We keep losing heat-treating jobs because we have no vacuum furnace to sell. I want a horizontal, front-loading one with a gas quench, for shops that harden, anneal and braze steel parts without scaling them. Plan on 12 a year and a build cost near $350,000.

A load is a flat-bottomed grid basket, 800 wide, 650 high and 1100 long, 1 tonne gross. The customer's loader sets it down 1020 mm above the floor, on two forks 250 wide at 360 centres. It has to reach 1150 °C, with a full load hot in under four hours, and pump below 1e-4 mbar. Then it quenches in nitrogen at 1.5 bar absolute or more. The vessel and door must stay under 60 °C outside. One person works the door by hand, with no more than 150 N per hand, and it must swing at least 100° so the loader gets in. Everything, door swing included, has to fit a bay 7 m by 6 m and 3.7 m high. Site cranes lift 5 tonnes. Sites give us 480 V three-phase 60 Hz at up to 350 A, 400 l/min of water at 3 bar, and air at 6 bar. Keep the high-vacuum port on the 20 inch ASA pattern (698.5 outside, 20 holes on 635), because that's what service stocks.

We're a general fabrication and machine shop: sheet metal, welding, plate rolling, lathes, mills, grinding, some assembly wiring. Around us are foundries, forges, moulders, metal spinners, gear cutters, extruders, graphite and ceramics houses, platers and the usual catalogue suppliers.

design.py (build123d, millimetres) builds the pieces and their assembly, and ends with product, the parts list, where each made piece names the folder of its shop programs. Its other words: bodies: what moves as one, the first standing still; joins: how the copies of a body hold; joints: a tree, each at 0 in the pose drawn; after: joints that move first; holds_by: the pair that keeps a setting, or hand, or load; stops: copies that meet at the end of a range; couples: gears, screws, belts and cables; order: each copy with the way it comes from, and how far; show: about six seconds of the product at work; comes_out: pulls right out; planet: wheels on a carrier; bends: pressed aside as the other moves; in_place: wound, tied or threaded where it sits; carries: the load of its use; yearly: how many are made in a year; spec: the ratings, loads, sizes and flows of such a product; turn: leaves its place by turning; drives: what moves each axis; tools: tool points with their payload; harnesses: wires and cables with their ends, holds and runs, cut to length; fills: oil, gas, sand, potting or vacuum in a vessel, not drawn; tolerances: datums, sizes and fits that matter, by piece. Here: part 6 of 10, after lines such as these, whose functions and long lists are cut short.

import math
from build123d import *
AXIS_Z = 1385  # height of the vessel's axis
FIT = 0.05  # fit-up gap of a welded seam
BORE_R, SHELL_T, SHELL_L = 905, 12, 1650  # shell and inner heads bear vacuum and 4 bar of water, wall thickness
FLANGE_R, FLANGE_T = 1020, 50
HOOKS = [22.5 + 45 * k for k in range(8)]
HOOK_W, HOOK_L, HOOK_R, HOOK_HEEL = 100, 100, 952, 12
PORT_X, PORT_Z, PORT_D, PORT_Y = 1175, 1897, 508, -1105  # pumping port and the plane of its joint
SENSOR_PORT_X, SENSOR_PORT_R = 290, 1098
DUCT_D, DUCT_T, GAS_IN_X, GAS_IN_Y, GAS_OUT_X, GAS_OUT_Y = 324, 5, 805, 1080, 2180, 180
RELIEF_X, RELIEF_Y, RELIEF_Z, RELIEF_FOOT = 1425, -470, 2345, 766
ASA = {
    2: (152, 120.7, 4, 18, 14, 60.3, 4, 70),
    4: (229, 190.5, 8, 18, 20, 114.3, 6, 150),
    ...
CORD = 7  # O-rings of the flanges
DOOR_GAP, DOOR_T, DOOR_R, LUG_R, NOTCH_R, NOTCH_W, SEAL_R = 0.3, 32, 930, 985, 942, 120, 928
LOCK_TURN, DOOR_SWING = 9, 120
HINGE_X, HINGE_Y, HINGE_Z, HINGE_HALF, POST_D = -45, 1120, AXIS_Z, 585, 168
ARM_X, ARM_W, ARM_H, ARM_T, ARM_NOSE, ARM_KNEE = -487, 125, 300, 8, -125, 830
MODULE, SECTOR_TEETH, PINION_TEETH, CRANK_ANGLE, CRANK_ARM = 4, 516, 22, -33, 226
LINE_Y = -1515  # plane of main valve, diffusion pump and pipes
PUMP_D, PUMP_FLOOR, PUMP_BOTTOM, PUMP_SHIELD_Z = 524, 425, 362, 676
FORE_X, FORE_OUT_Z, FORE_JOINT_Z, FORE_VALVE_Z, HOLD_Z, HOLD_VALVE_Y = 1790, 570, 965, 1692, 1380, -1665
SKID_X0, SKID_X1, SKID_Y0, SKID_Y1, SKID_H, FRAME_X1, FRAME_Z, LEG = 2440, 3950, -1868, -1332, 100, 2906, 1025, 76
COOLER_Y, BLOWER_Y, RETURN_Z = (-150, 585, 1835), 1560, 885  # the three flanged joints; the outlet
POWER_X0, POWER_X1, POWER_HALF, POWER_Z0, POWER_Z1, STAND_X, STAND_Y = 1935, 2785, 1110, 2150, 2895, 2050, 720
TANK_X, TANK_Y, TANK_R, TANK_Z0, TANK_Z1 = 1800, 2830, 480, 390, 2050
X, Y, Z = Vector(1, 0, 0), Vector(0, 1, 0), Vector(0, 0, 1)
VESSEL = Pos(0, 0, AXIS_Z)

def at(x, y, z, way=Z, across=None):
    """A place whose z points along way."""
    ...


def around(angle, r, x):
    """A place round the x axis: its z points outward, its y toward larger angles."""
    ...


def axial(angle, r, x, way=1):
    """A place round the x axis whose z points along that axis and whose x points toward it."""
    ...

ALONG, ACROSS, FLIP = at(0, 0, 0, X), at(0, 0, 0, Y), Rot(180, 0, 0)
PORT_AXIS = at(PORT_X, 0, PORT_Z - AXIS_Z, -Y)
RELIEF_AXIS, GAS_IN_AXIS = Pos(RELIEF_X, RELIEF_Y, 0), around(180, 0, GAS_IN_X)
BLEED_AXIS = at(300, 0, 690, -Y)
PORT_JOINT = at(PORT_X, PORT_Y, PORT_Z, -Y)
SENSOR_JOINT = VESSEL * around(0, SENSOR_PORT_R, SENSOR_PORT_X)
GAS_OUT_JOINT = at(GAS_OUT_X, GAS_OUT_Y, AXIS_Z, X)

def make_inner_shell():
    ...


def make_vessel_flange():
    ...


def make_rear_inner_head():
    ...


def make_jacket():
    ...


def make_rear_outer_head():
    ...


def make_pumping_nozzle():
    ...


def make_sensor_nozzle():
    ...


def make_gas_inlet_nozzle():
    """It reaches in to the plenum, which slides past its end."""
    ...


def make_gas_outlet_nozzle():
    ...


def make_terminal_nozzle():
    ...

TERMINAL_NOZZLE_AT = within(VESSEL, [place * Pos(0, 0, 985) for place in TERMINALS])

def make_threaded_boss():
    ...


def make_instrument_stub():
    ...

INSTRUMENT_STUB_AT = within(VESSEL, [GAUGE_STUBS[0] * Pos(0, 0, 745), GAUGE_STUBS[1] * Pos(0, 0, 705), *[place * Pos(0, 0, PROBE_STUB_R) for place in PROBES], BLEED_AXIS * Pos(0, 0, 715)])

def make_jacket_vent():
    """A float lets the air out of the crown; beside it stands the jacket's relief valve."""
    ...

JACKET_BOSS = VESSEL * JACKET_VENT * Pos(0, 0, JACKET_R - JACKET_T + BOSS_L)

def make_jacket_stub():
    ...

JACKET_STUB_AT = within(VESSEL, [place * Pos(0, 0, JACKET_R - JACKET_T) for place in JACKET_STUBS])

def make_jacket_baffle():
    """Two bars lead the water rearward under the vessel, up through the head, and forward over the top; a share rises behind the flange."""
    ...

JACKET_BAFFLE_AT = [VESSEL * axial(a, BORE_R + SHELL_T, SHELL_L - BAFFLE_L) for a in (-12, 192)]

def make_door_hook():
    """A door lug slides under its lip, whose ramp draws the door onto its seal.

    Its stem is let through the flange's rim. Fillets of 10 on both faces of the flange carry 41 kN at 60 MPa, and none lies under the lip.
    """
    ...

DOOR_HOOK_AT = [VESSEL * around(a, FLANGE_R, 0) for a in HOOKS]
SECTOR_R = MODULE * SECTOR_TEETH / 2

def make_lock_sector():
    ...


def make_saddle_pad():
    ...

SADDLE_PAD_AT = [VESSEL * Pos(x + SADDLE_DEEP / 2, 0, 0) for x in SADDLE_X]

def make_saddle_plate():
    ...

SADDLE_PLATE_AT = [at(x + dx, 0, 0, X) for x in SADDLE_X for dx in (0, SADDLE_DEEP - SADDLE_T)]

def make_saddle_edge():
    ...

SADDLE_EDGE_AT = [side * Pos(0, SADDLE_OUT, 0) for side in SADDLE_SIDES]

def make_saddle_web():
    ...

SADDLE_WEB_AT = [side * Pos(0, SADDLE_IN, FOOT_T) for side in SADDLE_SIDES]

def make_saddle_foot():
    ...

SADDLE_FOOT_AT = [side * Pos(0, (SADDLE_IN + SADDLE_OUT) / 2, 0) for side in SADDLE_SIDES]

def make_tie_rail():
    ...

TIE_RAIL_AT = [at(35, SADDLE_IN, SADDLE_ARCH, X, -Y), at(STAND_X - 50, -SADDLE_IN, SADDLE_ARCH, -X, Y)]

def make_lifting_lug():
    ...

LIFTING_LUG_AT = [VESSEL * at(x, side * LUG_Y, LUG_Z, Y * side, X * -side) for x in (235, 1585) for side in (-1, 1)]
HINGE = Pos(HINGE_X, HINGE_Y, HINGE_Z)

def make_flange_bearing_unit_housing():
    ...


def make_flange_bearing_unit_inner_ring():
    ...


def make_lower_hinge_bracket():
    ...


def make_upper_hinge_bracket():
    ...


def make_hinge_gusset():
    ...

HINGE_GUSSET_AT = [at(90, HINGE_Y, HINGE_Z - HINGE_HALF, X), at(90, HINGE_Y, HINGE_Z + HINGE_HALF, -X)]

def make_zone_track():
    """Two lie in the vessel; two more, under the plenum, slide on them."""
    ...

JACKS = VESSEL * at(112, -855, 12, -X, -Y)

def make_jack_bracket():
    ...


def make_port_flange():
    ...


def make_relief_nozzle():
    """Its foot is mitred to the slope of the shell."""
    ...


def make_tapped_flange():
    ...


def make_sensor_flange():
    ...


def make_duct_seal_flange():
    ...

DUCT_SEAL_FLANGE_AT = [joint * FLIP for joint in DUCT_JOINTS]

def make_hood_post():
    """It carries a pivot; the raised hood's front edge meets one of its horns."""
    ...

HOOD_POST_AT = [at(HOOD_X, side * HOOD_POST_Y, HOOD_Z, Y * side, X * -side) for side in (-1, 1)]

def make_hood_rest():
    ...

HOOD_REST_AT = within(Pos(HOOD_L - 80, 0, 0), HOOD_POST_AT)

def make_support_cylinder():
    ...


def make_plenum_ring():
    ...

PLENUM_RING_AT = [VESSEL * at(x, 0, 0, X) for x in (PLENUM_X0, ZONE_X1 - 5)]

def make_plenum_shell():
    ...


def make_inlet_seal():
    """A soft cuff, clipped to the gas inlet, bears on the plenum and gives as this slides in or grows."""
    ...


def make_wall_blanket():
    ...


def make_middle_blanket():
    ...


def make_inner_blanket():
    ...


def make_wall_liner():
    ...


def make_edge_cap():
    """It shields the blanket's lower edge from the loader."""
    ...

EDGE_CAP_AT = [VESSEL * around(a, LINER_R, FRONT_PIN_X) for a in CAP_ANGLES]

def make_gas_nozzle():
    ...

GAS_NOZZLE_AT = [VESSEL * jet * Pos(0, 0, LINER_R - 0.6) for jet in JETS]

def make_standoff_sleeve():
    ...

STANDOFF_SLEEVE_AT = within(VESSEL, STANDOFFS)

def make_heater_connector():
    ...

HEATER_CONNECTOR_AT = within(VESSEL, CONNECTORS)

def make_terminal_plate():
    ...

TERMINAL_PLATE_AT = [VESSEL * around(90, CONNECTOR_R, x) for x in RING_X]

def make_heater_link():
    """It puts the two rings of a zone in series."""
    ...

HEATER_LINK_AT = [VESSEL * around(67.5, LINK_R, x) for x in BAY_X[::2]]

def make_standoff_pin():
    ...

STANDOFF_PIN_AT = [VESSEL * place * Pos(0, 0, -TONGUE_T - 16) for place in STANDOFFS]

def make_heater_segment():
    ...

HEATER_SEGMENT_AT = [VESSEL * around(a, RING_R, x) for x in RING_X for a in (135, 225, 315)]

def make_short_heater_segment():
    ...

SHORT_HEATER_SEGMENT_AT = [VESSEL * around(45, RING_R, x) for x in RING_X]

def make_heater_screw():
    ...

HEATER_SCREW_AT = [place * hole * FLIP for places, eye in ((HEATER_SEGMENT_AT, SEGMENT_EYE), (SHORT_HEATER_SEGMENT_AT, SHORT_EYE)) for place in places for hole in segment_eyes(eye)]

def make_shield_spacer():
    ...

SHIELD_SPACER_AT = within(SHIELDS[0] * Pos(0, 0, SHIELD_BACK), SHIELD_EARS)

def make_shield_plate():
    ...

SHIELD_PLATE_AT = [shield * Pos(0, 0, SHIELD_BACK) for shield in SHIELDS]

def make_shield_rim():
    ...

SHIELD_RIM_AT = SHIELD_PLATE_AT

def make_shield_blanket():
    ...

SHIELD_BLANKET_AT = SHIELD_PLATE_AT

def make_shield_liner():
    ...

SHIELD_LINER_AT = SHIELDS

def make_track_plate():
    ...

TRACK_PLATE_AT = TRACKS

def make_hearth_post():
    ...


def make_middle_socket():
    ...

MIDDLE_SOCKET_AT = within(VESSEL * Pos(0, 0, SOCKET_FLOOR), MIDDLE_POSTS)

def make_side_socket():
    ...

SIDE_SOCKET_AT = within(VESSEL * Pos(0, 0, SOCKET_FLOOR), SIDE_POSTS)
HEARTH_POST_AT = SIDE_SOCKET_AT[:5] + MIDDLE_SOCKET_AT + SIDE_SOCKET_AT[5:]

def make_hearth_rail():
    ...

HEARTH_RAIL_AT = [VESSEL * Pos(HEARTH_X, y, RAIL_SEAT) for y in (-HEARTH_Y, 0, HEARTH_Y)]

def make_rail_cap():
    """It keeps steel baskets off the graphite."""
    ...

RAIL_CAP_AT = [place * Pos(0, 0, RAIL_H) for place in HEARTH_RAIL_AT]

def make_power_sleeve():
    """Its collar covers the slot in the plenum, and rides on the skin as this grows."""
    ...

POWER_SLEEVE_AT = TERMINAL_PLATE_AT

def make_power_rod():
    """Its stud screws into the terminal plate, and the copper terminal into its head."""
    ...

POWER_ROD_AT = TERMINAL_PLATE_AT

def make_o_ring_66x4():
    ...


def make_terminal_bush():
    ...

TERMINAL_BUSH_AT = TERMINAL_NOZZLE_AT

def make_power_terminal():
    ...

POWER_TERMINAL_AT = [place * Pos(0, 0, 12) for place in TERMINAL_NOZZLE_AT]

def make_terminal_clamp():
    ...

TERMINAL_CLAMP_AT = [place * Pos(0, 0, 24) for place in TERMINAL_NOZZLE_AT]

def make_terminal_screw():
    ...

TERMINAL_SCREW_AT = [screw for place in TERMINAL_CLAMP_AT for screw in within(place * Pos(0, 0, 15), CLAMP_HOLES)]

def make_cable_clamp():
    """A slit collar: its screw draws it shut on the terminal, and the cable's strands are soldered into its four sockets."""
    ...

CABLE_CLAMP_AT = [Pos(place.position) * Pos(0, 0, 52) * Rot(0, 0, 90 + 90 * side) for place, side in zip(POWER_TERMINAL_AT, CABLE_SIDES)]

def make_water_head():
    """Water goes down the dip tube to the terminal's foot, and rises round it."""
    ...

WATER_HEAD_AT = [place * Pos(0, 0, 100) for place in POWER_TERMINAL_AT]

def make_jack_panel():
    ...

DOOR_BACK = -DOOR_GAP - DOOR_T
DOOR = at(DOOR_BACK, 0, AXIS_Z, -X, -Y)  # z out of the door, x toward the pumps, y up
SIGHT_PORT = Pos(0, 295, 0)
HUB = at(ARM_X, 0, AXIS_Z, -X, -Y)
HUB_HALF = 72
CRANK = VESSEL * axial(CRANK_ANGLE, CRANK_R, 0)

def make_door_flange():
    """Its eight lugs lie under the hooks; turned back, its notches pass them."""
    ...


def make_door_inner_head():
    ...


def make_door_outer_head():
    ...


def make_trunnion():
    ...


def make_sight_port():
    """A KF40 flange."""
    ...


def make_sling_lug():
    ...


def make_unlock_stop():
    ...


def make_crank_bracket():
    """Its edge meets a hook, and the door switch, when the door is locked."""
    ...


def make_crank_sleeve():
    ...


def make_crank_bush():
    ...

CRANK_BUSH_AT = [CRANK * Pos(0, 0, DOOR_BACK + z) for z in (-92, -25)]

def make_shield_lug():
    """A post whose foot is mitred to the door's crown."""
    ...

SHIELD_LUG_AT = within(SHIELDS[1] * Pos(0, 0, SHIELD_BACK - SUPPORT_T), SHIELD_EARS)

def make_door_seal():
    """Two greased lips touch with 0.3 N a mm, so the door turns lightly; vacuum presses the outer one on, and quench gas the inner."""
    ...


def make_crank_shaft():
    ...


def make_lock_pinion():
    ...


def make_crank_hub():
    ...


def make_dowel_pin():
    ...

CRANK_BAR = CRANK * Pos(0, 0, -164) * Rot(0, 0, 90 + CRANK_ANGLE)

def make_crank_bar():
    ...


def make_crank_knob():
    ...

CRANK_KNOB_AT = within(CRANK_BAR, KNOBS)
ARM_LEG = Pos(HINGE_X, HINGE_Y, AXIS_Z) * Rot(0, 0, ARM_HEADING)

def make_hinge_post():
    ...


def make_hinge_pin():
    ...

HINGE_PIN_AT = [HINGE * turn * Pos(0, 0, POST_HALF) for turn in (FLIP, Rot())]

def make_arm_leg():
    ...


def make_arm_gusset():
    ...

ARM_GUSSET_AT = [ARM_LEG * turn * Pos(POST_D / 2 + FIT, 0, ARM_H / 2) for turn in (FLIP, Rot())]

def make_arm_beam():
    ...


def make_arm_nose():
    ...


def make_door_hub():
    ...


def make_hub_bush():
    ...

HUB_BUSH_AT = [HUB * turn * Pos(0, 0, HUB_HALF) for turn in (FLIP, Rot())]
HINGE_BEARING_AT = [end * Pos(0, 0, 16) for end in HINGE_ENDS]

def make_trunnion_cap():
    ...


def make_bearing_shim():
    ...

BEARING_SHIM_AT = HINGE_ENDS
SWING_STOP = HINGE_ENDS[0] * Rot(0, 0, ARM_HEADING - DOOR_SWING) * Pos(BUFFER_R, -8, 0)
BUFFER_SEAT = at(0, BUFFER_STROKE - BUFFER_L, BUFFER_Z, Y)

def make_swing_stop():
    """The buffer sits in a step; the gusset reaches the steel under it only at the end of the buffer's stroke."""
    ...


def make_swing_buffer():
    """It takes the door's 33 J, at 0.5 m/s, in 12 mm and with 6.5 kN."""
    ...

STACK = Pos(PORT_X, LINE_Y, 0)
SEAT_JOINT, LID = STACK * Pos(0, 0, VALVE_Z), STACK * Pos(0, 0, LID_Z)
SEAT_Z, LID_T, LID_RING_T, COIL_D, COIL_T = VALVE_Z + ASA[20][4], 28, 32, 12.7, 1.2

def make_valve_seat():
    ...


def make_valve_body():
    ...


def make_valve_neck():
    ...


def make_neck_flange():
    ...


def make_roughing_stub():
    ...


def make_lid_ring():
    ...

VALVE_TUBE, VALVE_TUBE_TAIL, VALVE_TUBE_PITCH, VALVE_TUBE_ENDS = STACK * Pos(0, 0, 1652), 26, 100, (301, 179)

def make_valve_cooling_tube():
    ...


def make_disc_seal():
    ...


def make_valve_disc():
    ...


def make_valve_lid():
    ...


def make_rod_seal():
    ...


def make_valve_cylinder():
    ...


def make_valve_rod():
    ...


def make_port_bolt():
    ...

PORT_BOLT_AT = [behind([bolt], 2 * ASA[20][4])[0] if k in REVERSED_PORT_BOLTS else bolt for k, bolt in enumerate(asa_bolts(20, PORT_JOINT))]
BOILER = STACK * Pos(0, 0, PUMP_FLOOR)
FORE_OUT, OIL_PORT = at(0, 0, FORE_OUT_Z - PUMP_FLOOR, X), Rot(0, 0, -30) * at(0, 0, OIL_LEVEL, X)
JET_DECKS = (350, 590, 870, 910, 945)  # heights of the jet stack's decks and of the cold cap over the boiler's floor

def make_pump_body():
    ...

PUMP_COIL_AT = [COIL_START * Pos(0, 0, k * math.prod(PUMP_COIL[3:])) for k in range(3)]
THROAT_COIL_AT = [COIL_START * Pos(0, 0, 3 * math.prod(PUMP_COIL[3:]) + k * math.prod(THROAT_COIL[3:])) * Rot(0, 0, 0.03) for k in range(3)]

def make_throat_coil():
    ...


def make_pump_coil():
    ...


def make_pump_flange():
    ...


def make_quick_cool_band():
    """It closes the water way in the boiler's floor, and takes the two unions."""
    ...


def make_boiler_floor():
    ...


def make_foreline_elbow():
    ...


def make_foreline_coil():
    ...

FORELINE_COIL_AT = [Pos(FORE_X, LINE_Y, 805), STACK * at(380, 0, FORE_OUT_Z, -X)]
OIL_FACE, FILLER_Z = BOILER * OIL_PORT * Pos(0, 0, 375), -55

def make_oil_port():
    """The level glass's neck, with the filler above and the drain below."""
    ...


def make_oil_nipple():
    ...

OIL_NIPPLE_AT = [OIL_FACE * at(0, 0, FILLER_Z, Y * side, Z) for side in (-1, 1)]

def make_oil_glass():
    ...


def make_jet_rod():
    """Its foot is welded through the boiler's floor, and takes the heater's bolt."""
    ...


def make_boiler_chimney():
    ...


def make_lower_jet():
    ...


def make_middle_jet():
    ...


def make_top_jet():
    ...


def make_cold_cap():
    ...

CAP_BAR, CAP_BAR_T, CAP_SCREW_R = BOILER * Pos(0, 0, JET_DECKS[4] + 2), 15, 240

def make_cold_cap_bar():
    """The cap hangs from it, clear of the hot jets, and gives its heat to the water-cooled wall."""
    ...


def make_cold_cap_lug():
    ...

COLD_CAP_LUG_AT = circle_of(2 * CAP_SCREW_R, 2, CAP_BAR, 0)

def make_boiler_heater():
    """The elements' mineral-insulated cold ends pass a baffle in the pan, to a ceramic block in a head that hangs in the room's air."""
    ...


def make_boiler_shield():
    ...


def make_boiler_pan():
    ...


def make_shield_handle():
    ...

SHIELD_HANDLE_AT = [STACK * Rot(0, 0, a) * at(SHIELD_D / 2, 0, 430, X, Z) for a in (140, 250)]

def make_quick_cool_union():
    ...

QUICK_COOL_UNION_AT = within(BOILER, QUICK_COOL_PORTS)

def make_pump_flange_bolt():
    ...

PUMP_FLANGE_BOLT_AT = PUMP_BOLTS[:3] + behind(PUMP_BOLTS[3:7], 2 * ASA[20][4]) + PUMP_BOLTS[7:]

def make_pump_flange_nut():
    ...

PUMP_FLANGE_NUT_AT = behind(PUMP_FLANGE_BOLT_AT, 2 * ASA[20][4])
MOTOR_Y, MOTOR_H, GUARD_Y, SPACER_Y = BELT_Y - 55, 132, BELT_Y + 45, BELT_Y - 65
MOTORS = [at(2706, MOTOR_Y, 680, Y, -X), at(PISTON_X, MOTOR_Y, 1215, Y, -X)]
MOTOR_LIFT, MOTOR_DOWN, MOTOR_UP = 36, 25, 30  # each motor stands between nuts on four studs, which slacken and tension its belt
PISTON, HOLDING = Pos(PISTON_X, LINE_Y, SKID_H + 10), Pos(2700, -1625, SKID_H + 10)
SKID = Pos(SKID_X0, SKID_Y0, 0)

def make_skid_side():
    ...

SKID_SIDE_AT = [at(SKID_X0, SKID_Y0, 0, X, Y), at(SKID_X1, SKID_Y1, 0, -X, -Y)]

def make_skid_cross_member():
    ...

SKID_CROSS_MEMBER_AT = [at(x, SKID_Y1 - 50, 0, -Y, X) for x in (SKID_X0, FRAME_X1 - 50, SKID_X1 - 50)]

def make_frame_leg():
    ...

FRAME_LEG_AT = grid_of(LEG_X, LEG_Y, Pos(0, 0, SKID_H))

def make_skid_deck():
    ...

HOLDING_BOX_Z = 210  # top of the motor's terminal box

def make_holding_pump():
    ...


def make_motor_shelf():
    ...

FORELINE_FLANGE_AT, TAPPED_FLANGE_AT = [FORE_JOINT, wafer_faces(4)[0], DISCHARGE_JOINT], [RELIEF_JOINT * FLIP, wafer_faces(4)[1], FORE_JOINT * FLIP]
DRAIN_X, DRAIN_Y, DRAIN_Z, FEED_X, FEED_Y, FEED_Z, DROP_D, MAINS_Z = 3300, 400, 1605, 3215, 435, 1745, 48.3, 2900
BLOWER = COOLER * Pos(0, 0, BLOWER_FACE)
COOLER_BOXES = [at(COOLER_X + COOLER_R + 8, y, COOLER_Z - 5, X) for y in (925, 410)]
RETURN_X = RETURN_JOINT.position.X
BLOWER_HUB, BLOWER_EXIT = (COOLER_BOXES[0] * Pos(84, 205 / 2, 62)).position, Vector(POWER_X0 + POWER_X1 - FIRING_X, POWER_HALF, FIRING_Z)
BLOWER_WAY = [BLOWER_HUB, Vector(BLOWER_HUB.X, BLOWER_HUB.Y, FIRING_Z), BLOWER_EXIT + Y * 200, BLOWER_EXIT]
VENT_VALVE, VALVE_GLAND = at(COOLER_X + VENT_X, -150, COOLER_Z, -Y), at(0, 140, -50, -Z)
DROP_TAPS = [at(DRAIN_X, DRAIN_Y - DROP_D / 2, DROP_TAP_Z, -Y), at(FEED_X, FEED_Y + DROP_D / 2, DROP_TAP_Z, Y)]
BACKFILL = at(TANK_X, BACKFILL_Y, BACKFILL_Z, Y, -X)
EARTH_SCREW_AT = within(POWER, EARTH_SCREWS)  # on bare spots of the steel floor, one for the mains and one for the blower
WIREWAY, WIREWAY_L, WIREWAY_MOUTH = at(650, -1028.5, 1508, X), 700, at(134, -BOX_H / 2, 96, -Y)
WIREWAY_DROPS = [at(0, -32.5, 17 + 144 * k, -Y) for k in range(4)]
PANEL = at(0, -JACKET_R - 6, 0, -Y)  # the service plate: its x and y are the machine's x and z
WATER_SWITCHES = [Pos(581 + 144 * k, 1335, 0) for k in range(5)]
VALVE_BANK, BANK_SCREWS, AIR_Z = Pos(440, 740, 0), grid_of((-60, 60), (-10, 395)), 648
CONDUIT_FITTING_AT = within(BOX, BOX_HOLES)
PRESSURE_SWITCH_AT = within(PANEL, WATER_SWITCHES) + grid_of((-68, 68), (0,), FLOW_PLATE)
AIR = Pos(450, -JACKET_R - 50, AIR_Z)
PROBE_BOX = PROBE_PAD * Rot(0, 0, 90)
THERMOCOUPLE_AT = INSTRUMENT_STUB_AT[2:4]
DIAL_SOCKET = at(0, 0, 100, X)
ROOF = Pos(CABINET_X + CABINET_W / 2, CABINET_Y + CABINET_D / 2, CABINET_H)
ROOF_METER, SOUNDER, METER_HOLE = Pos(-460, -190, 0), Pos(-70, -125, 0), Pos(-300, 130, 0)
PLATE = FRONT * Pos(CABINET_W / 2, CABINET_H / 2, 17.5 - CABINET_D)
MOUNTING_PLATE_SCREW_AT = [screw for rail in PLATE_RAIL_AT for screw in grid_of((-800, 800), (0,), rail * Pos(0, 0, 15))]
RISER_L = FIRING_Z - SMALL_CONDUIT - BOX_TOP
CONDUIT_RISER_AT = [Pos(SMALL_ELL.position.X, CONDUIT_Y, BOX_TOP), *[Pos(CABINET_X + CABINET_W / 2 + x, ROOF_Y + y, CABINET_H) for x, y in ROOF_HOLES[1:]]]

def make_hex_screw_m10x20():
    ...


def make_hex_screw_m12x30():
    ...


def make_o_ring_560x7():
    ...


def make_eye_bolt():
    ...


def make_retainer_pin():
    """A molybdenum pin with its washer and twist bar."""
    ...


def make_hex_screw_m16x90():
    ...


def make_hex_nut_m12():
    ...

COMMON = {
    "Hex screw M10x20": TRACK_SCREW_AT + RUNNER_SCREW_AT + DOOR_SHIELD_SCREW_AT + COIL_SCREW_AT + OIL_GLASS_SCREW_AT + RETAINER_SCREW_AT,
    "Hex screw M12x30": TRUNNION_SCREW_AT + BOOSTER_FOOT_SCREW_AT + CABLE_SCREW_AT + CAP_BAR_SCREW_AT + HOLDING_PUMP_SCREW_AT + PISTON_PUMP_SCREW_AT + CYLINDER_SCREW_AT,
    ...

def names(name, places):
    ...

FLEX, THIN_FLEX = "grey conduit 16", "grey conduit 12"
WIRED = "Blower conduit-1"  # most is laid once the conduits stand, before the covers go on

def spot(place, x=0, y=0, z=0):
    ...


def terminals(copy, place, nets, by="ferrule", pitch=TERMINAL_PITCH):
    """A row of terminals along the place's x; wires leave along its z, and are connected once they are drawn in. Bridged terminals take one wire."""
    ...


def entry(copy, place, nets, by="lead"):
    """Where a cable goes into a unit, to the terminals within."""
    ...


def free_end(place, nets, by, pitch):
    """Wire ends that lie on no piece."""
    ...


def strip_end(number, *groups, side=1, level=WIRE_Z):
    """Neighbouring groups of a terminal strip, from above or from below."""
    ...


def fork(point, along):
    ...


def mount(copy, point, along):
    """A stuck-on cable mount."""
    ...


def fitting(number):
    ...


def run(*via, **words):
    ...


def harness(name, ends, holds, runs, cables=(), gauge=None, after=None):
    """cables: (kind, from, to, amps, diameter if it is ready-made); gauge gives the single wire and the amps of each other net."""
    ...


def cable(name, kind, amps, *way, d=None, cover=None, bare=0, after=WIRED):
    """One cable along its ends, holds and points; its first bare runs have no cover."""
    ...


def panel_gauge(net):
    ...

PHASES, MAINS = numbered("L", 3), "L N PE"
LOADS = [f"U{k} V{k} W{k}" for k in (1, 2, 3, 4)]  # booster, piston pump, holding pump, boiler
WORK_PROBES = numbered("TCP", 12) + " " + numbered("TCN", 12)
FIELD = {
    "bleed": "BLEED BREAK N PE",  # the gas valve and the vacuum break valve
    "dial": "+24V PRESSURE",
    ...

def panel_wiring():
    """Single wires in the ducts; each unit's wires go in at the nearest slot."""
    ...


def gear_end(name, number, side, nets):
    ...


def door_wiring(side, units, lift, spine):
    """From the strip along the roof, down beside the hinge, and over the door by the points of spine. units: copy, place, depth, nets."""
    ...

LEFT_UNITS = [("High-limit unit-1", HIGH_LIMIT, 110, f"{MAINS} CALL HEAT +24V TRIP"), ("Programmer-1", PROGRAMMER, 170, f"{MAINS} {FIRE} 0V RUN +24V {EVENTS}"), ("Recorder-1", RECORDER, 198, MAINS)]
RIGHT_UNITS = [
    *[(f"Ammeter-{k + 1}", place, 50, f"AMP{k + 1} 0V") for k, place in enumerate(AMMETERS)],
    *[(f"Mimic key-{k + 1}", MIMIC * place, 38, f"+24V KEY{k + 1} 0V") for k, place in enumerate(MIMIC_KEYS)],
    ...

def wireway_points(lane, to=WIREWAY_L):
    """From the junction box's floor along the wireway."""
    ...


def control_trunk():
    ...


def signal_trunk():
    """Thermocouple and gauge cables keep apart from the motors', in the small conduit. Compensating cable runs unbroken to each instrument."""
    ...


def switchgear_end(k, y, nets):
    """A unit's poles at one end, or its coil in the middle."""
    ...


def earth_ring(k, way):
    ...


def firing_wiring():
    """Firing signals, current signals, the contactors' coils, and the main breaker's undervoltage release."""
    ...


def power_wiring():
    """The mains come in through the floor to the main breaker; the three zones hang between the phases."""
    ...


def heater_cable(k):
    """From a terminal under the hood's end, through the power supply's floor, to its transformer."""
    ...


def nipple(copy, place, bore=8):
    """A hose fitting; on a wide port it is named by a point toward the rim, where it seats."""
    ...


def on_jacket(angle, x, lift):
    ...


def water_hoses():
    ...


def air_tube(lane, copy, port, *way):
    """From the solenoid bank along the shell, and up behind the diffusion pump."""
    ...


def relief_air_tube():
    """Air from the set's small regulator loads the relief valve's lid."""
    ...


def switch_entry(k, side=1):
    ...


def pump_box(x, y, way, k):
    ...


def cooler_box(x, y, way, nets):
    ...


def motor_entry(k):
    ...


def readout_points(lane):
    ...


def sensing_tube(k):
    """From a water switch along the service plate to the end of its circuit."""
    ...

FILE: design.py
def coil_sensing_tube(k):
    """One switch of the quench coil reads its return before the orifice, and the other its feed."""
    number, tap = len(WATER_SWITCHES) + k + 1, DROP_TAPS[k]
    port = PRESSURE_SWITCH_AT[number - 1] * at(0, -150, 40, -Y)
    return cable(f"Sensing tube {number}", "blue PA hose 4x2", 0, nipple(f"Pressure switch-{number}", port), spot(port, z=55), spot(tap, 20, 0, 55), nipple(("Drain drop-1", "Feed drop-1")[k], tap), d=4)


def bleed_gas_tube():
    """Nitrogen for partial pressure, from the tank's side of the backfill valve over the vessel."""
    clips = [mount("Jacket-1", on_jacket(angle, 470, 6), Plane(around(angle, 0, 0)).y_dir) for angle in (135, 112, 60)]
    ends = nipple("Gas valve-2", BACKFILL * at(30, 0, 52, X)), nipple("Gas bleed valve-1", VESSEL * BLEED_AXIS * at(0, -70, 840, -Y))
    way = [(1690, 1850, 2450), mount("Backfill pipe-1", (TANK_X - 30, BLOWER_Y, 2150), Z), (1600, 1350, 1980), mount("Jacket-1", on_jacket(144, 1000, 6), X), on_jacket(144, 580, 12)]
    return cable("Bleed gas", "blue PA hose 10x8", 0, ends[0], *way, clips[0], clips[1], *[on_jacket(angle, 470, 14) for angle in (100, 86, 72)], clips[2], on_jacket(46, 460, 14), (440, -790, 1930), (350, -845, 1890), ends[1], d=10)


def supply_wiring():
    mains = free_end(CONDUIT_RISER_AT[2] * at(0, 0, RISER_L + 20, -Z), PHASES + " PE", "open", 5)
    earth = {**terminals("Hex screw M8x14-4", MOUNTING_PLATE_SCREW_AT[3] * at(0, 0, 0, -X), "PE", "ring M8"), "row": -Y}
    ends = {"mains": mains, "earth": earth, "isolator": gear_end("Isolator", 1, 1, PHASES), "strip": strip_end(1, "boiler", level=42)}
    ends["strip"].update(at=ends["strip"]["pins"]["PE"], pins={"PE": ends["strip"]["pins"]["PE"]})
    runs = [run("mains", "fork", cover="ties"), run("fork", spot(PLATE, 690, 740, 60), "earth"), run("fork", spot(PLATE, 660, 680, 70), "strip"), run("fork", spot(PLATE, 700, 480, 130), spot(PLATE, 680, 370, 85), "isolator")]
    made = harness("Cabinet supply", ends, {"fork": fork(spot(CONDUIT_RISER_AT[2], z=-30), Z)}, runs, after=WIRED)
    earths = [["PE", "mains.PE", "earth.PE", "16 mm2 green-yellow flex", 0], ["PE", "earth.PE", "strip.PE", "6 mm2 green-yellow flex", 0]]
    return {**made, "wires": [[net, f"mains.{net}", f"isolator.{net}", *panel_gauge(net)] for net in PHASES.split()] + earths}


BLOWER_NETS = "U V W PE"


def blower_wiring():
    """The cable's jacket ends over the starter; its earth core goes to a screw of its own."""
    jacket = {**free_end(at(POWER_X1 - 16, 990, 2520, Z), BLOWER_NETS, "strip", 0.5), "along": Z}
    ends = {"starter": switchgear_end(1, 70, "U V W"), "earth": earth_ring(1, X), "jacket": jacket, "box": entry("Blower terminal box-1", Pos(BLOWER_HUB), BLOWER_NETS)}
    bends = [point for a, b in zip(BLOWER_WAY[:0:-1], BLOWER_WAY[-2::-1]) for point in (a + (b - a).normalized() * 70, b + (a - b).normalized() * 110)]
    runs = [run("starter", "jacket"), run("earth", spot(EARTH_SCREW_AT[1], 160, 0, 100), "jacket"), run("jacket", "wall"), run("wall", (2560, 970, 2840), BLOWER_EXIT, *bends, "box")]
    made = harness("Blower", ends, {"wall": mount("Power wall-1", (POWER_X1 - 16, 990, 2600), Z)}, runs, [("4x25 cable", "jacket", "box", 57)], after=WIRED)
    return {**made, "wires": [[net, f"starter.{net}", f"jacket.{net}", "25 mm2 black 600 V flex", 57] for net in "UVW"] + [["PE", "earth.PE", "jacket.PE", "25 mm2 green-yellow flex", 0]]}

# Free lengths of each harness's runs
CUT_LENGTHS = {
    "Cabinet supply": [750, 260, 295, 605],
    "Left door": [990, 700, 265, 315, 195, 395, 505, 625],
    "Right door": [470, 650, 205, 190, 210, 290, 255, 375, 246, 244, 244, 221, 257, 320, 343, 304, 214, 344, 369, 257, 248, 246, 298, 269, 265, 304, 500],
    "Control trunk": [380, 340, 340, 6275, 225, 1385, 2275, 1640],
    "Signal trunk": [925, 945, 680, 435, 440, 415, 435, 870, 695, 6820, 1225, 1140, 430, 2345],
    "Firing": [3113, 725, 725, 170, 170, 170, 925, 750, 730],
    "Mains": [217, 710, 635],
    "Heat feed": [995],
    "Blower feed": [755],
    "Zone feeds": [1540, 835, 715],
    "Heater cable 1": [1465, 2260],
    "Heater cable 2": [1220, 1245],
    "Heater cable 3": [1005, 2260],
    "Heater cable 4": [780, 1280],
    "Heater cable 5": [545, 1265],
    "Heater cable 6": [351, 1265],
    "Readout supply": [1045],
    "Readout signal": [890],
    "Alarm sounder": [695],
    "Door switch": [245, 660],
    "Bleed valve": [245, 385],
    "Solenoid bank": [280, 930],
    "Water switch 1": [280, 248],
    "Water switch 2": [515, 123],
    "Water switch 3": [690, 123],
    "Water switch 4": [795, 123],
    "Water switch 5": [935, 123],
    "Reed switch": [1400, 405],
    "Pressure signal": [860],
    "Quench unit": [1122, 815, 1500, 415, 910, 1005],
    "Thermocouple 1": [340],
    "Thermocouple 2": [595],
    "Jack panel": [400],
    "Booster motor": [620],
    "Piston motor": [1150],
    "Holding pump": [630],
    "Blower": [245, 475, 81, 4420],
    "Blower motor": [1110],
    "Water switch 6": [720],
    "Water switch 7": [715],
    "Vent valve": [455],
    "Backfill valve": [1855, 855, 980, 625],
    "Air tube 1": [390, 330, 2510],
    "Air tube 2": [390, 330, 2090],
    "Air tube 3": [395, 330, 1440],
    "Air tube 4": [395, 330, 1470],
    "Air tube 5": [400, 330, 1440],
    "Air tube 6": [405, 330, 1435],
    "Air tube 7": [410, 330, 1165],
    "Air tube 8": [415, 330, 1190],
    "Air tube 9": [390],
    "Relief air": [495, 330, 885, 550, 495],
    "Door hose 1": [1695, 475, 475, 1035, 885, 1525],
    "Door hose 2": [1370, 1050, 500, 475, 1350],
    "Door hose 3": [1455],
    "Terminal hose 1": [1295, 690, 680, 670, 400],
    "Terminal hose 2": [142],
    "Terminal hose 3": [142],
    "Terminal hose 4": [142],
    "Terminal hose 5": [142],
    "Terminal hose 6": [142],
    "Terminal hose 7": [395, 625, 1545],
    "Transformer hose 1": [1655],
    "Transformer hose 2": [206],
    "Transformer hose 3": [206],
    "Transformer hose 4": [1120, 1430],
    "Jacket hose 1": [4260],
    "Jacket hose 2": [1230, 2085],
    "Piston pump hose 1": [2395, 685, 700],
    "Piston pump hose 2": [1285, 655, 2455],
    "Pump hose 1": [2170, 1485],
    "Pump hose 2": [1130],
    "Pump hose 3": [860],
    "Pump hose 4": [610],
    "Pump hose 5": [3105],
    "Sensing tube 1": [810, 830, 2355],
    "Sensing tube 2": [665, 830, 1945],
    "Sensing tube 3": [515, 830, 2275],
    "Sensing tube 4": [375, 830, 2205],
    "Sensing tube 5": [235, 830, 1990],
    "Sensing tube 6": [215],
    "Sensing tube 7": [295],
    "Bleed gas": [715, 1260, 640, 395, 895, 705],
}
HARNESSES = [
    supply_wiring(),
    panel_wiring(),
    door_wiring("left", LEFT_UNITS, 7, [(-140, 200, X), (100, 333, Z), (100, 520, Z)]),
    door_wiring("right", RIGHT_UNITS, 11, [(-230, 170, X), (-50, 170, X), (150, 170, X), (290, 380, Z), (170, 570, X), (-190, 570, X)]),
    control_trunk(),
    signal_trunk(),
    firing_wiring(),
    *power_wiring(),
    *map(heater_cable, range(6)),
    # On the cabinet's roof
    cable("Readout supply", "3x0.75 cable", 0.2, strip_end(1, "readout"), *readout_points(5), entry("Vacuum readout-1", ROOF * ROOF_METER * at(80, 270, 45, Y), MAINS)),
    cable("Readout signal", "2x0.25 screened cable", 0, strip_end(2, "gauge", side=-1), spot(PLATE, 70, 480, 80), spot(PLATE, 0, 560, 130), *readout_points(-5), entry("Vacuum readout-1", ROOF * ROOF_METER * at(30, 270, 45, Y), "G0 GOUT")),
    cable("Alarm sounder", "2x0.75 cable", 0.1, strip_end(1, "sounder"), spot(ROOF * SOUNDER, 60, 50, -90), entry("Alarm sounder-1", ROOF * SOUNDER * at(0, 0, -10, -Z), "HORN N")),
    # From the junction box
    cable("Door switch", "2x0.75 cable", 0.1, strip_end(3, "door", side=-1), fitting(1), (120, -1050, 1580), (95, -1050, 1300), (25, -1020, 1170), entry("Door switch-1", VESSEL * around(HOOKS[-1], FLANGE_R, 0) * at(21, 115, 22, Y), FIELD["door"]), cover=FLEX, bare=1),
    cable("Bleed valve", "4x0.75 cable", 0.3, strip_end(3, "bleed", level=38), fitting(2), (290, -960, 2230), (170, -900, 2270), entry("Gas bleed valve-1", VESSEL * BLEED_AXIS * at(-160, 150, 840, Y), FIELD["bleed"]), cover=FLEX, bare=1),
    cable("Solenoid bank", "8x0.75 cable", 0.4, strip_end(3, "bank", side=-1), fitting(3), (440, -1020, 1400), (365, -1070, 1170), (275, -1020, 880), entry("Solenoid bank-1", PANEL * VALVE_BANK * at(-88, 30, 60, -X), FIELD["bank"]), cover=FLEX, bare=1),
    cable("Water switch 1", "2x0.75 cable", 0.1, strip_end(3, "water1", side=-1), fitting(4), (488, -1010, 1460), switch_entry(1), cover=FLEX, bare=1),
    *[cable(f"Water switch {k + 2}", "2x0.75 cable", 0.1, strip_end(3, f"water{k + 2}", side=-1), *wireway_points(6 * k - 18, drop.position.Z - 35), fork(spot(WIREWAY * drop, z=4), Z), switch_entry(k + 2), cover=THIN_FLEX, bare=1) for k, drop in enumerate(WIREWAY_DROPS)],
    cable("Reed switch", "3x0.75 cable", 0.1, strip_end(3, "reed", level=38), spot(CONDUIT_FITTING_AT[4]), (600, -1000, 2300), (674, -1250, 2370), (1000, -1440, 2420), mount("Valve cylinder-1", (PORT_X - 49, LINE_Y, 2620), Z), (1090, LINE_Y, 2900), entry("Valve cylinder-1", at(PORT_X - 45, LINE_Y, 2990, -X), FIELD["reed"]), cover="white sleeve"),
    cable("Pressure signal", "2x0.5 screened cable", 0.02, strip_end(3, "dial", level=20), spot(CONDUIT_FITTING_AT[4], 4), (610, -940, 2230), (640, -770, 2210), entry("Dial gauge-1", INSTRUMENT_STUB_AT[1] * DIAL_SOCKET * Pos(0, 0, 34), FIELD["dial"])),
    cable("Quench unit", "7x0.75 cable", 0.4, strip_end(3, "quench", side=-1), *wireway_points(20)[:2], *[spot(WIREWAY, 23, 20, z) for z in (30, 350)], mount("Wireway-1", spot(WIREWAY, 20, 25, WIREWAY_L - 10), X), (1700, -990, 1480), mount("Stand post-1", (STAND_X, -STAND_Y - 56, 1450), X), (2340, -790, 1450), (2480, -650, 1480), (2680, -400, 1950), *[mount("Power floor-1", (2760, y, POWER_Z0 - 6), Y) for y in (-100, 300)], (3060, 440, 1900), mount("Feed drop-1", (FEED_X - 30, FEED_Y, 1500), Z), (3260, 560, 1230), (3600, 490, 950), cooler_box(75, 102.5, Y, FIELD["quench"])),
    # Thermocouples
    *[cable(f"Thermocouple {k + 1}", "2x0.25 thermocouple cable", 0, entry(f"Thermocouple-{k + 1}", stub * Pos(0, 0, 140), f"SP{k + 1} SN{k + 1}"), spot(stub, -30, 0, 185), (670 - 25 * k, -990, 1830), entry("Probe box-1", PROBE_BOX * at(15 - 25 * k, 65, 25, Y), f"SP{k + 1} SN{k + 1}"), cover="green sleeve") for k, stub in enumerate(THERMOCOUPLE_AT)],
    cable("Jack panel", "24x0.25 PTFE thermocouple cable", 0, entry("Sensor gland-1", SENSOR_JOINT * at(0, 0, ASA[5][4] - 20, -Z), WORK_PROBES, "solder"), (SENSOR_PORT_X - 10, -900, AXIS_Z), entry("Jack panel-1", JACKS * FLIP, WORK_PROBES), after="Jack panel-1"),
    # Pumps
    cable("Booster motor", "4x2.5 cable", 12.5, pump_box(-25, -75, -X, 0), (2375, -1860, 740), (2420, -1680, 750), motor_entry(0), cover=FLEX),
    cable("Piston motor", "4x2.5 cable", 12.5, pump_box(225, 60, X, 1), (2950, -1920, 900), (3170, -1720, 1060), (3440, -1620, 1130), motor_entry(1), cover=FLEX),
    cable("Holding pump", "4x1.5 cable", 1.6, pump_box(192, -126, -Y, 2), (2700, -1920, 510), (2760, -1780, 450), (2840, -1650, 425), entry("Holding pump-1", HOLDING * Pos(150, 0, HOLDING_BOX_Z), LOADS[2] + " PE"), cover=FLEX),
    # Quench unit
    blower_wiring(),
    cable("Blower motor", "4x25 PTFE cable", 57, entry("Blower feedthrough-1", COOLER_BOXES[0] * at(0, 0, -40, -Z), BLOWER_NETS), (3440, 800, 655), (3330, 630, 650), (3020, 630, 650), (2930, 800, 660), entry("Blower motor-1", BLOWER * at(218, 0, -385, -Z), BLOWER_NETS)),
    *[cable(f"Water switch {k}", "2x0.75 cable", 0.1, cooler_box(x, 102.5, Y, f"+24V WATER{k}"), (3620, 410 + x, 950), (3440, 360 + x, 1180), switch_entry(k, -1), cover=FLEX) for k, x in ((6, -50), (7, 30))],
    cable("Vent valve", "3x0.75 cable", 0.2, cooler_box(-95, 50, -X, "VENT N PE"), (3690, 150, 740), (3720, 10, 800), entry("Gas valve-1", VENT_VALVE * VALVE_GLAND, "VENT N PE"), cover=THIN_FLEX),
    cable("Backfill valve", "3x0.75 cable", 0.2, cooler_box(95, 50, X, "FILL N PE"), (3700, 600, 760), (3520, 760, 980), (3200, 1200, 1140), mount("Return neck-1", (2550, BLOWER_Y, RETURN_Z + DUCT_D / 2 + 4), X), (RETURN_X, BLOWER_Y, 1150), *[mount("Backfill pipe-1", (TANK_X + 28, BLOWER_Y, z), Z) for z in (1350, 2300)], (1825, 1700, 2600), entry("Gas valve-2", BACKFILL * VALVE_GLAND, "FILL N PE")),
    # Air: cylinder, actuators, receiver
    air_tube(0, "Valve cylinder-1", at(PORT_X, LINE_Y + 49, 3025, Y), (1555, -1190, 1500), (1555, -1200, 2200), (1330, -1350, 2520), (1200, -1390, 2940)),
    air_tube(1, "Valve cylinder-1", at(PORT_X, LINE_Y + 48, 2365, Y), (1570, -1200, 1490), (1570, -1210, 2200), (1330, -1340, 2380)),
    *[air_tube(2 + k, "Roughing actuator-1", at(1600 + 30 * k, -1786, 1836, -Z), (1560 + 14 * k, -1330, 1400), (1565 + 14 * k, -1640, 1680)) for k in (0, 1)],
    *[air_tube(4 + k, "Small actuator-1", at(1740, -1750, 1710 - 35 * k, -X), (1590 + 14 * k, -1330, 1370), (1610 + 14 * k, -1640, 1660 - 20 * k)) for k in (0, 1)],
    *[air_tube(6 + k, "Small actuator-2", at(1615 + 30 * k, -1700, 1335, -Z), (1540 + 14 * k, -1400, 1200), (1590 + 30 * k, -1640, 1250)) for k in (0, 1)],
    cable("Air tube 9", "white PU hose 10x8", 0, nipple("Air set-1", AIR * at(100, 0, -20, -Z)), (510, -970, 490), nipple("Air receiver-1", at(333, -860, 430, X)), d=10),
    relief_air_tube(),
    *water_hoses(),
    *map(sensing_tube, range(len(WATER_SWITCHES))),
    *map(coil_sensing_tube, range(len(DROP_TAPS))),
    bleed_gas_tube(),
]


# ---------------------------------------------------------------- assembly


def copies(piece, places):
    return [place * piece for place in places]


def all_to(name, places, other, how):
    return [[copy, other, how] for copy in names(name, places)]


def one_each(name, places, other, how):
    return [[a, b, how] for a, b in zip(names(name, places), names(other, places))]


def pairs(name, other, how, numbers):
    return [[f"{name}-{a}", f"{other}-{b}", how] for a, b in numbers]


def one_by_one(name, places, own=(), then=()):
    """A step for each copy: it leaves its place by moves along its own axes, then along the machine's."""
    return [{"put": [copy], "path": [*[(place * Pos(move)).position - place.position for move in own], *then]} for copy, place in zip(names(name, places), places)]


if __name__ == "__main__":
    assembly = Compound(children=[
        VESSEL * make_inner_shell(),  # Inner shell-1
        VESSEL * make_vessel_flange(),  # Vessel flange-1
        VESSEL * at(SHELL_L, 0, 0, X) * make_rear_inner_head(),  # Rear inner head-1
        VESSEL * make_jacket(),  # Jacket-1
        VESSEL * at(SHELL_L, 0, 0, X) * make_rear_outer_head(),  # Rear outer head-1

        VESSEL * PORT_AXIS * make_pumping_nozzle(),  # Pumping nozzle-1
        VESSEL * around(0, BORE_R - 5, SENSOR_PORT_X) * make_sensor_nozzle(),  # Sensor nozzle-1
        VESSEL * around(180, 0, GAS_IN_X) * make_gas_inlet_nozzle(),  # Gas inlet nozzle-1
        GAS_OUT_JOINT * Pos(0, 0, -236) * make_gas_outlet_nozzle(),  # Gas outlet nozzle-1
        *copies(make_terminal_nozzle(), TERMINAL_NOZZLE_AT),  # Terminal nozzle
        *copies(make_instrument_stub(), INSTRUMENT_STUB_AT),  # Instrument stub
        *copies(make_jacket_stub(), JACKET_STUB_AT),  # Jacket stub
        *copies(make_threaded_boss(), COMMON["Threaded boss"]),  # Threaded boss
        JACKET_BOSS * make_jacket_vent(),  # Jacket vent-1
        *copies(make_jacket_baffle(), JACKET_BAFFLE_AT),  # Jacket baffle
        *copies(make_door_hook(), DOOR_HOOK_AT),  # Door hook
        VESSEL * axial(CRANK_ANGLE, SECTOR_R, 12) * make_lock_sector(),  # Lock sector-1
        *copies(make_saddle_pad(), SADDLE_PAD_AT),  # Saddle pad
        *copies(make_saddle_plate(), SADDLE_PLATE_AT),  # Saddle plate
        *copies(make_saddle_edge(), SADDLE_EDGE_AT),  # Saddle edge
        *copies(make_saddle_web(), SADDLE_WEB_AT),  # Saddle web
        *copies(make_saddle_foot(), SADDLE_FOOT_AT),  # Saddle foot
        *copies(make_tie_rail(), TIE_RAIL_AT),  # Tie rail
        *copies(make_lifting_lug(), LIFTING_LUG_AT),  # Lifting lug
        HINGE * Pos(0, 0, -HINGE_HALF - 25) * make_lower_hinge_bracket(),  # Lower hinge bracket-1
        HINGE * Pos(0, 0, HINGE_HALF) * make_upper_hinge_bracket(),  # Upper hinge bracket-1
        *copies(make_hinge_gusset(), HINGE_GUSSET_AT),  # Hinge gusset
        *copies(make_zone_track(), COMMON["Zone track"]),  # Zone track
        JACKS * make_jack_bracket(),  # Jack bracket-1
        PORT_JOINT * FLIP * make_port_flange(),  # Port flange-1
        VESSEL * RELIEF_AXIS * Pos(0, 0, RELIEF_FOOT) * make_relief_nozzle(),  # Relief nozzle-1
        *copies(make_tapped_flange(), TAPPED_FLANGE_AT),  # Tapped flange
        SENSOR_JOINT * FLIP * make_sensor_flange(),  # Sensor flange-1
        *copies(make_duct_seal_flange(), DUCT_SEAL_FLANGE_AT),  # Duct seal flange
        *copies(make_hood_post(), HOOD_POST_AT),  # Hood post
        *copies(make_hood_rest(), HOOD_REST_AT),  # Hood rest
        VESSEL * make_support_cylinder(),  # Support cylinder-1
        *copies(make_plenum_ring(), PLENUM_RING_AT),  # Plenum ring
        VESSEL * make_plenum_shell(),  # Plenum shell-1
        VESSEL * make_wall_blanket(),  # Wall blanket-1
        VESSEL * make_middle_blanket(),  # Middle blanket-1
        VESSEL * make_inner_blanket(),  # Inner blanket-1
        VESSEL * make_wall_liner(),  # Wall liner-1
        VESSEL * GAS_IN_AXIS * make_inlet_seal(),  # Inlet seal-1
        *copies(make_edge_cap(), EDGE_CAP_AT),  # Edge cap
        *copies(make_retainer_pin(), COMMON["Retainer pin"]),  # Retainer pin
        *copies(make_gas_nozzle(), GAS_NOZZLE_AT),  # Gas nozzle
        *copies(make_standoff_sleeve(), STANDOFF_SLEEVE_AT),  # Standoff sleeve
        *copies(make_heater_connector(), HEATER_CONNECTOR_AT),  # Heater connector
        *copies(make_terminal_plate(), TERMINAL_PLATE_AT),  # Terminal plate
        *copies(make_heater_link(), HEATER_LINK_AT),  # Heater link
        *copies(make_standoff_pin(), STANDOFF_PIN_AT),  # Standoff pin
        *copies(make_heater_segment(), HEATER_SEGMENT_AT),  # Heater segment
        *copies(make_short_heater_segment(), SHORT_HEATER_SEGMENT_AT),  # Short heater segment
        *copies(make_heater_screw(), HEATER_SCREW_AT),  # Heater screw
        *copies(make_shield_spacer(), SHIELD_SPACER_AT),  # Shield spacer
        *copies(make_shield_plate(), SHIELD_PLATE_AT),  # Shield plate
        *copies(make_shield_rim(), SHIELD_RIM_AT),  # Shield rim
        *copies(make_shield_blanket(), SHIELD_BLANKET_AT),  # Shield blanket
        *copies(make_shield_liner(), SHIELD_LINER_AT),  # Shield liner
        *copies(make_hex_screw_m10x20(), COMMON["Hex screw M10x20"]),  # Hex screw M10x20
        *copies(make_track_plate(), TRACK_PLATE_AT),  # Track plate
        *copies(make_middle_socket(), MIDDLE_SOCKET_AT),  # Middle socket
        *copies(make_side_socket(), SIDE_SOCKET_AT),  # Side socket
        *copies(make_hearth_post(), HEARTH_POST_AT),  # Hearth post
        *copies(make_hearth_rail(), HEARTH_RAIL_AT),  # Hearth rail
        *copies(make_rail_cap(), RAIL_CAP_AT),  # Rail cap
        *copies(make_power_sleeve(), POWER_SLEEVE_AT),  # Power sleeve
        *copies(make_power_rod(), POWER_ROD_AT),  # Power rod
        *copies(make_o_ring_66x4(), COMMON["O-ring 66x4"]),  # O-ring 66x4
        *copies(make_terminal_bush(), TERMINAL_BUSH_AT),  # Terminal bush
        *copies(make_power_terminal(), POWER_TERMINAL_AT),  # Power terminal
        *copies(make_terminal_clamp(), TERMINAL_CLAMP_AT),  # Terminal clamp
        *copies(make_terminal_screw(), TERMINAL_SCREW_AT),  # Terminal screw
        *copies(make_cable_clamp(), CABLE_CLAMP_AT),  # Cable clamp
        *copies(make_water_head(), WATER_HEAD_AT),  # Water head
        JACKS * make_jack_panel(),  # Jack panel-1
        DOOR * make_door_flange(),  # Door flange-1
        DOOR * make_door_inner_head(),  # Door inner head-1
        DOOR * make_door_outer_head(),  # Door outer head-1
        HUB * make_trunnion(),  # Trunnion-1
        DOOR * SIGHT_PORT * Pos(0, 0, 392) * make_sight_port(),  # Sight port-1
        *copies(make_sling_lug(), COMMON["Sling lug"]),  # Sling lug
        VESSEL * around(HOOKS[-1] + LOCK_TURN, 0, DOOR_BACK) * Pos(0, HOOK_W / 2 + 0.4, HOOK_R) * make_unlock_stop(),  # Unlock stop-1
        VESSEL * axial(HOOKS[-1], FLANGE_R, DOOR_BACK) * make_crank_bracket(),  # Crank bracket-1
        CRANK * Pos(0, 0, DOOR_BACK) * make_crank_sleeve(),  # Crank sleeve-1
        *copies(make_crank_bush(), CRANK_BUSH_AT),  # Crank bush
        *copies(make_shield_lug(), SHIELD_LUG_AT),  # Shield lug
        DOOR * Pos(0, 0, -DOOR_T) * make_door_seal(),  # Door seal-1
        CRANK * make_crank_shaft(),  # Crank shaft-1
        CRANK * make_lock_pinion(),  # Lock pinion-1
        CRANK * make_crank_hub(),  # Crank hub-1
        *copies(make_dowel_pin(), COMMON["Dowel pin"]),  # Dowel pin
        CRANK_BAR * make_crank_bar(),  # Crank bar-1
        *copies(make_crank_knob(), CRANK_KNOB_AT),  # Crank knob
        HINGE * make_hinge_post(),  # Hinge post-1
        *copies(make_hinge_pin(), HINGE_PIN_AT),  # Hinge pin
        ARM_LEG * make_arm_leg(),  # Arm leg-1
        *copies(make_arm_gusset(), ARM_GUSSET_AT),  # Arm gusset
        Pos(ARM_X, 0, AXIS_Z) * make_arm_beam(),  # Arm beam-1
        Pos(ARM_X, -FIT, AXIS_Z) * make_arm_nose(),  # Arm nose-1
        HUB * make_door_hub(),  # Door hub-1
        *copies(make_hub_bush(), HUB_BUSH_AT),  # Hub bush
        *copies(make_flange_bearing_unit_housing(), HINGE_BEARING_AT),  # Flange bearing unit housing
        *copies(make_flange_bearing_unit_inner_ring(), HINGE_BEARING_AT),  # Flange bearing unit inner ring
        HUB * Pos(0, 0, HUB_HALF + 6.5) * make_trunnion_cap(),  # Trunnion cap-1
        *copies(make_hex_screw_m12x30(), COMMON["Hex screw M12x30"]),  # Hex screw M12x30
        *copies(make_bearing_shim(), BEARING_SHIM_AT),  # Bearing shim
        SWING_STOP * make_swing_stop(),  # Swing stop-1
        SWING_STOP * BUFFER_SEAT * make_swing_buffer(),  # Swing buffer-1
        *copies(make_o_ring_560x7(), COMMON["O-ring 560x7"]),  # O-ring 560x7
        SEAT_JOINT * make_valve_seat(),  # Valve seat-1
        STACK * Pos(0, 0, PORT_Z) * make_valve_body(),  # Valve body-1
        at(PORT_X, LINE_Y, PORT_Z, Y, Z) * make_valve_neck(),  # Valve neck-1
        PORT_JOINT * make_neck_flange(),  # Neck flange-1
        at(PORT_X, LINE_Y, PORT_Z, X, Z) * make_roughing_stub(),  # Roughing stub-1
        LID * make_lid_ring(),  # Lid ring-1
        VALVE_TUBE * make_valve_cooling_tube(),  # Valve cooling tube-1
        STACK * Pos(0, 0, SEAT_Z + CORD / 4) * make_disc_seal(),  # Disc seal-1
        STACK * Pos(0, 0, SEAT_Z) * make_valve_disc(),  # Valve disc-1
        LID * make_valve_lid(),  # Valve lid-1
        *copies(make_hex_screw_m16x90(), COMMON["Hex screw M16x90"]),  # Hex screw M16x90
        LID * Pos(0, 0, LID_T - 2.5) * make_rod_seal(),  # Rod seal-1
        LID * Pos(0, 0, LID_T) * make_valve_cylinder(),  # Valve cylinder-1
        LID * Pos(0, 0, LID_T) * make_valve_rod(),  # Valve rod-1
        *copies(make_eye_bolt(), COMMON["Eye bolt"]),  # Eye bolt
        *copies(make_port_bolt(), PORT_BOLT_AT),  # Port bolt
        BOILER * make_pump_body(),  # Pump body-1
        *copies(make_pump_coil(), PUMP_COIL_AT),  # Pump coil
        *copies(make_throat_coil(), THROAT_COIL_AT),  # Throat coil
        SEAT_JOINT * FLIP * make_pump_flange(),  # Pump flange-1
        BOILER * make_boiler_floor(),  # Boiler floor-1
        STACK * Pos(0, 0, FORE_OUT_Z) * make_foreline_elbow(),  # Foreline elbow-1
        *copies(make_foreline_coil(), FORELINE_COIL_AT),  # Foreline coil
        OIL_FACE * make_oil_port(),  # Oil port-1
        *copies(make_oil_nipple(), OIL_NIPPLE_AT),  # Oil nipple
        BOILER * OIL_PORT * Pos(0, 0, 375) * make_oil_glass(),  # Oil glass-1
        BOILER * make_jet_rod(),  # Jet rod-1
        BOILER * Pos(0, 0, JET_DECKS[0]) * make_boiler_chimney(),  # Boiler chimney-1
        BOILER * Pos(0, 0, JET_DECKS[1]) * make_lower_jet(),  # Lower jet-1
        BOILER * Pos(0, 0, JET_DECKS[2]) * make_middle_jet(),  # Middle jet-1
        BOILER * Pos(0, 0, JET_DECKS[3]) * make_top_jet(),  # Top jet-1
        BOILER * Pos(0, 0, JET_DECKS[4]) * make_cold_cap(),  # Cold cap-1
        CAP_BAR * make_cold_cap_bar(),  # Cold cap bar-1
        *copies(make_cold_cap_lug(), COLD_CAP_LUG_AT),  # Cold cap lug
        BOILER * make_quick_cool_band(),  # Quick-cool band-1
        *copies(make_hex_nut_m12(), COMMON["Hex nut M12"]),  # Hex nut M12
        BOILER * make_boiler_heater(),  # Boiler heater-1
        BOILER * make_boiler_shield(),  # Boiler shield-1
        STACK * Pos(0, 0, PUMP_BOTTOM) * make_boiler_pan(),  # Boiler pan-1
        *copies(make_shield_handle(), SHIELD_HANDLE_AT),  # Shield handle
        *copies(make_quick_cool_union(), QUICK_COOL_UNION_AT),  # Quick-cool union
        *copies(make_pump_flange_bolt(), PUMP_FLANGE_BOLT_AT),  # Pump flange bolt
        *copies(make_pump_flange_nut(), PUMP_FLANGE_NUT_AT),  # Pump flange nut
        *copies(make_skid_side(), SKID_SIDE_AT),  # Skid side
        *copies(make_skid_cross_member(), SKID_CROSS_MEMBER_AT),  # Skid cross member
        *copies(make_frame_leg(), FRAME_LEG_AT),  # Frame leg
        SKID * Pos(0, 0, SKID_H) * make_skid_deck(),  # Skid deck-1
        HOLDING * make_holding_pump(),  # Holding pump-1
        SKID * Pos(0, 0, MOTORS[0].position.Z - MOTOR_H - MOTOR_LIFT) * make_motor_shelf(),  # Motor shelf-1
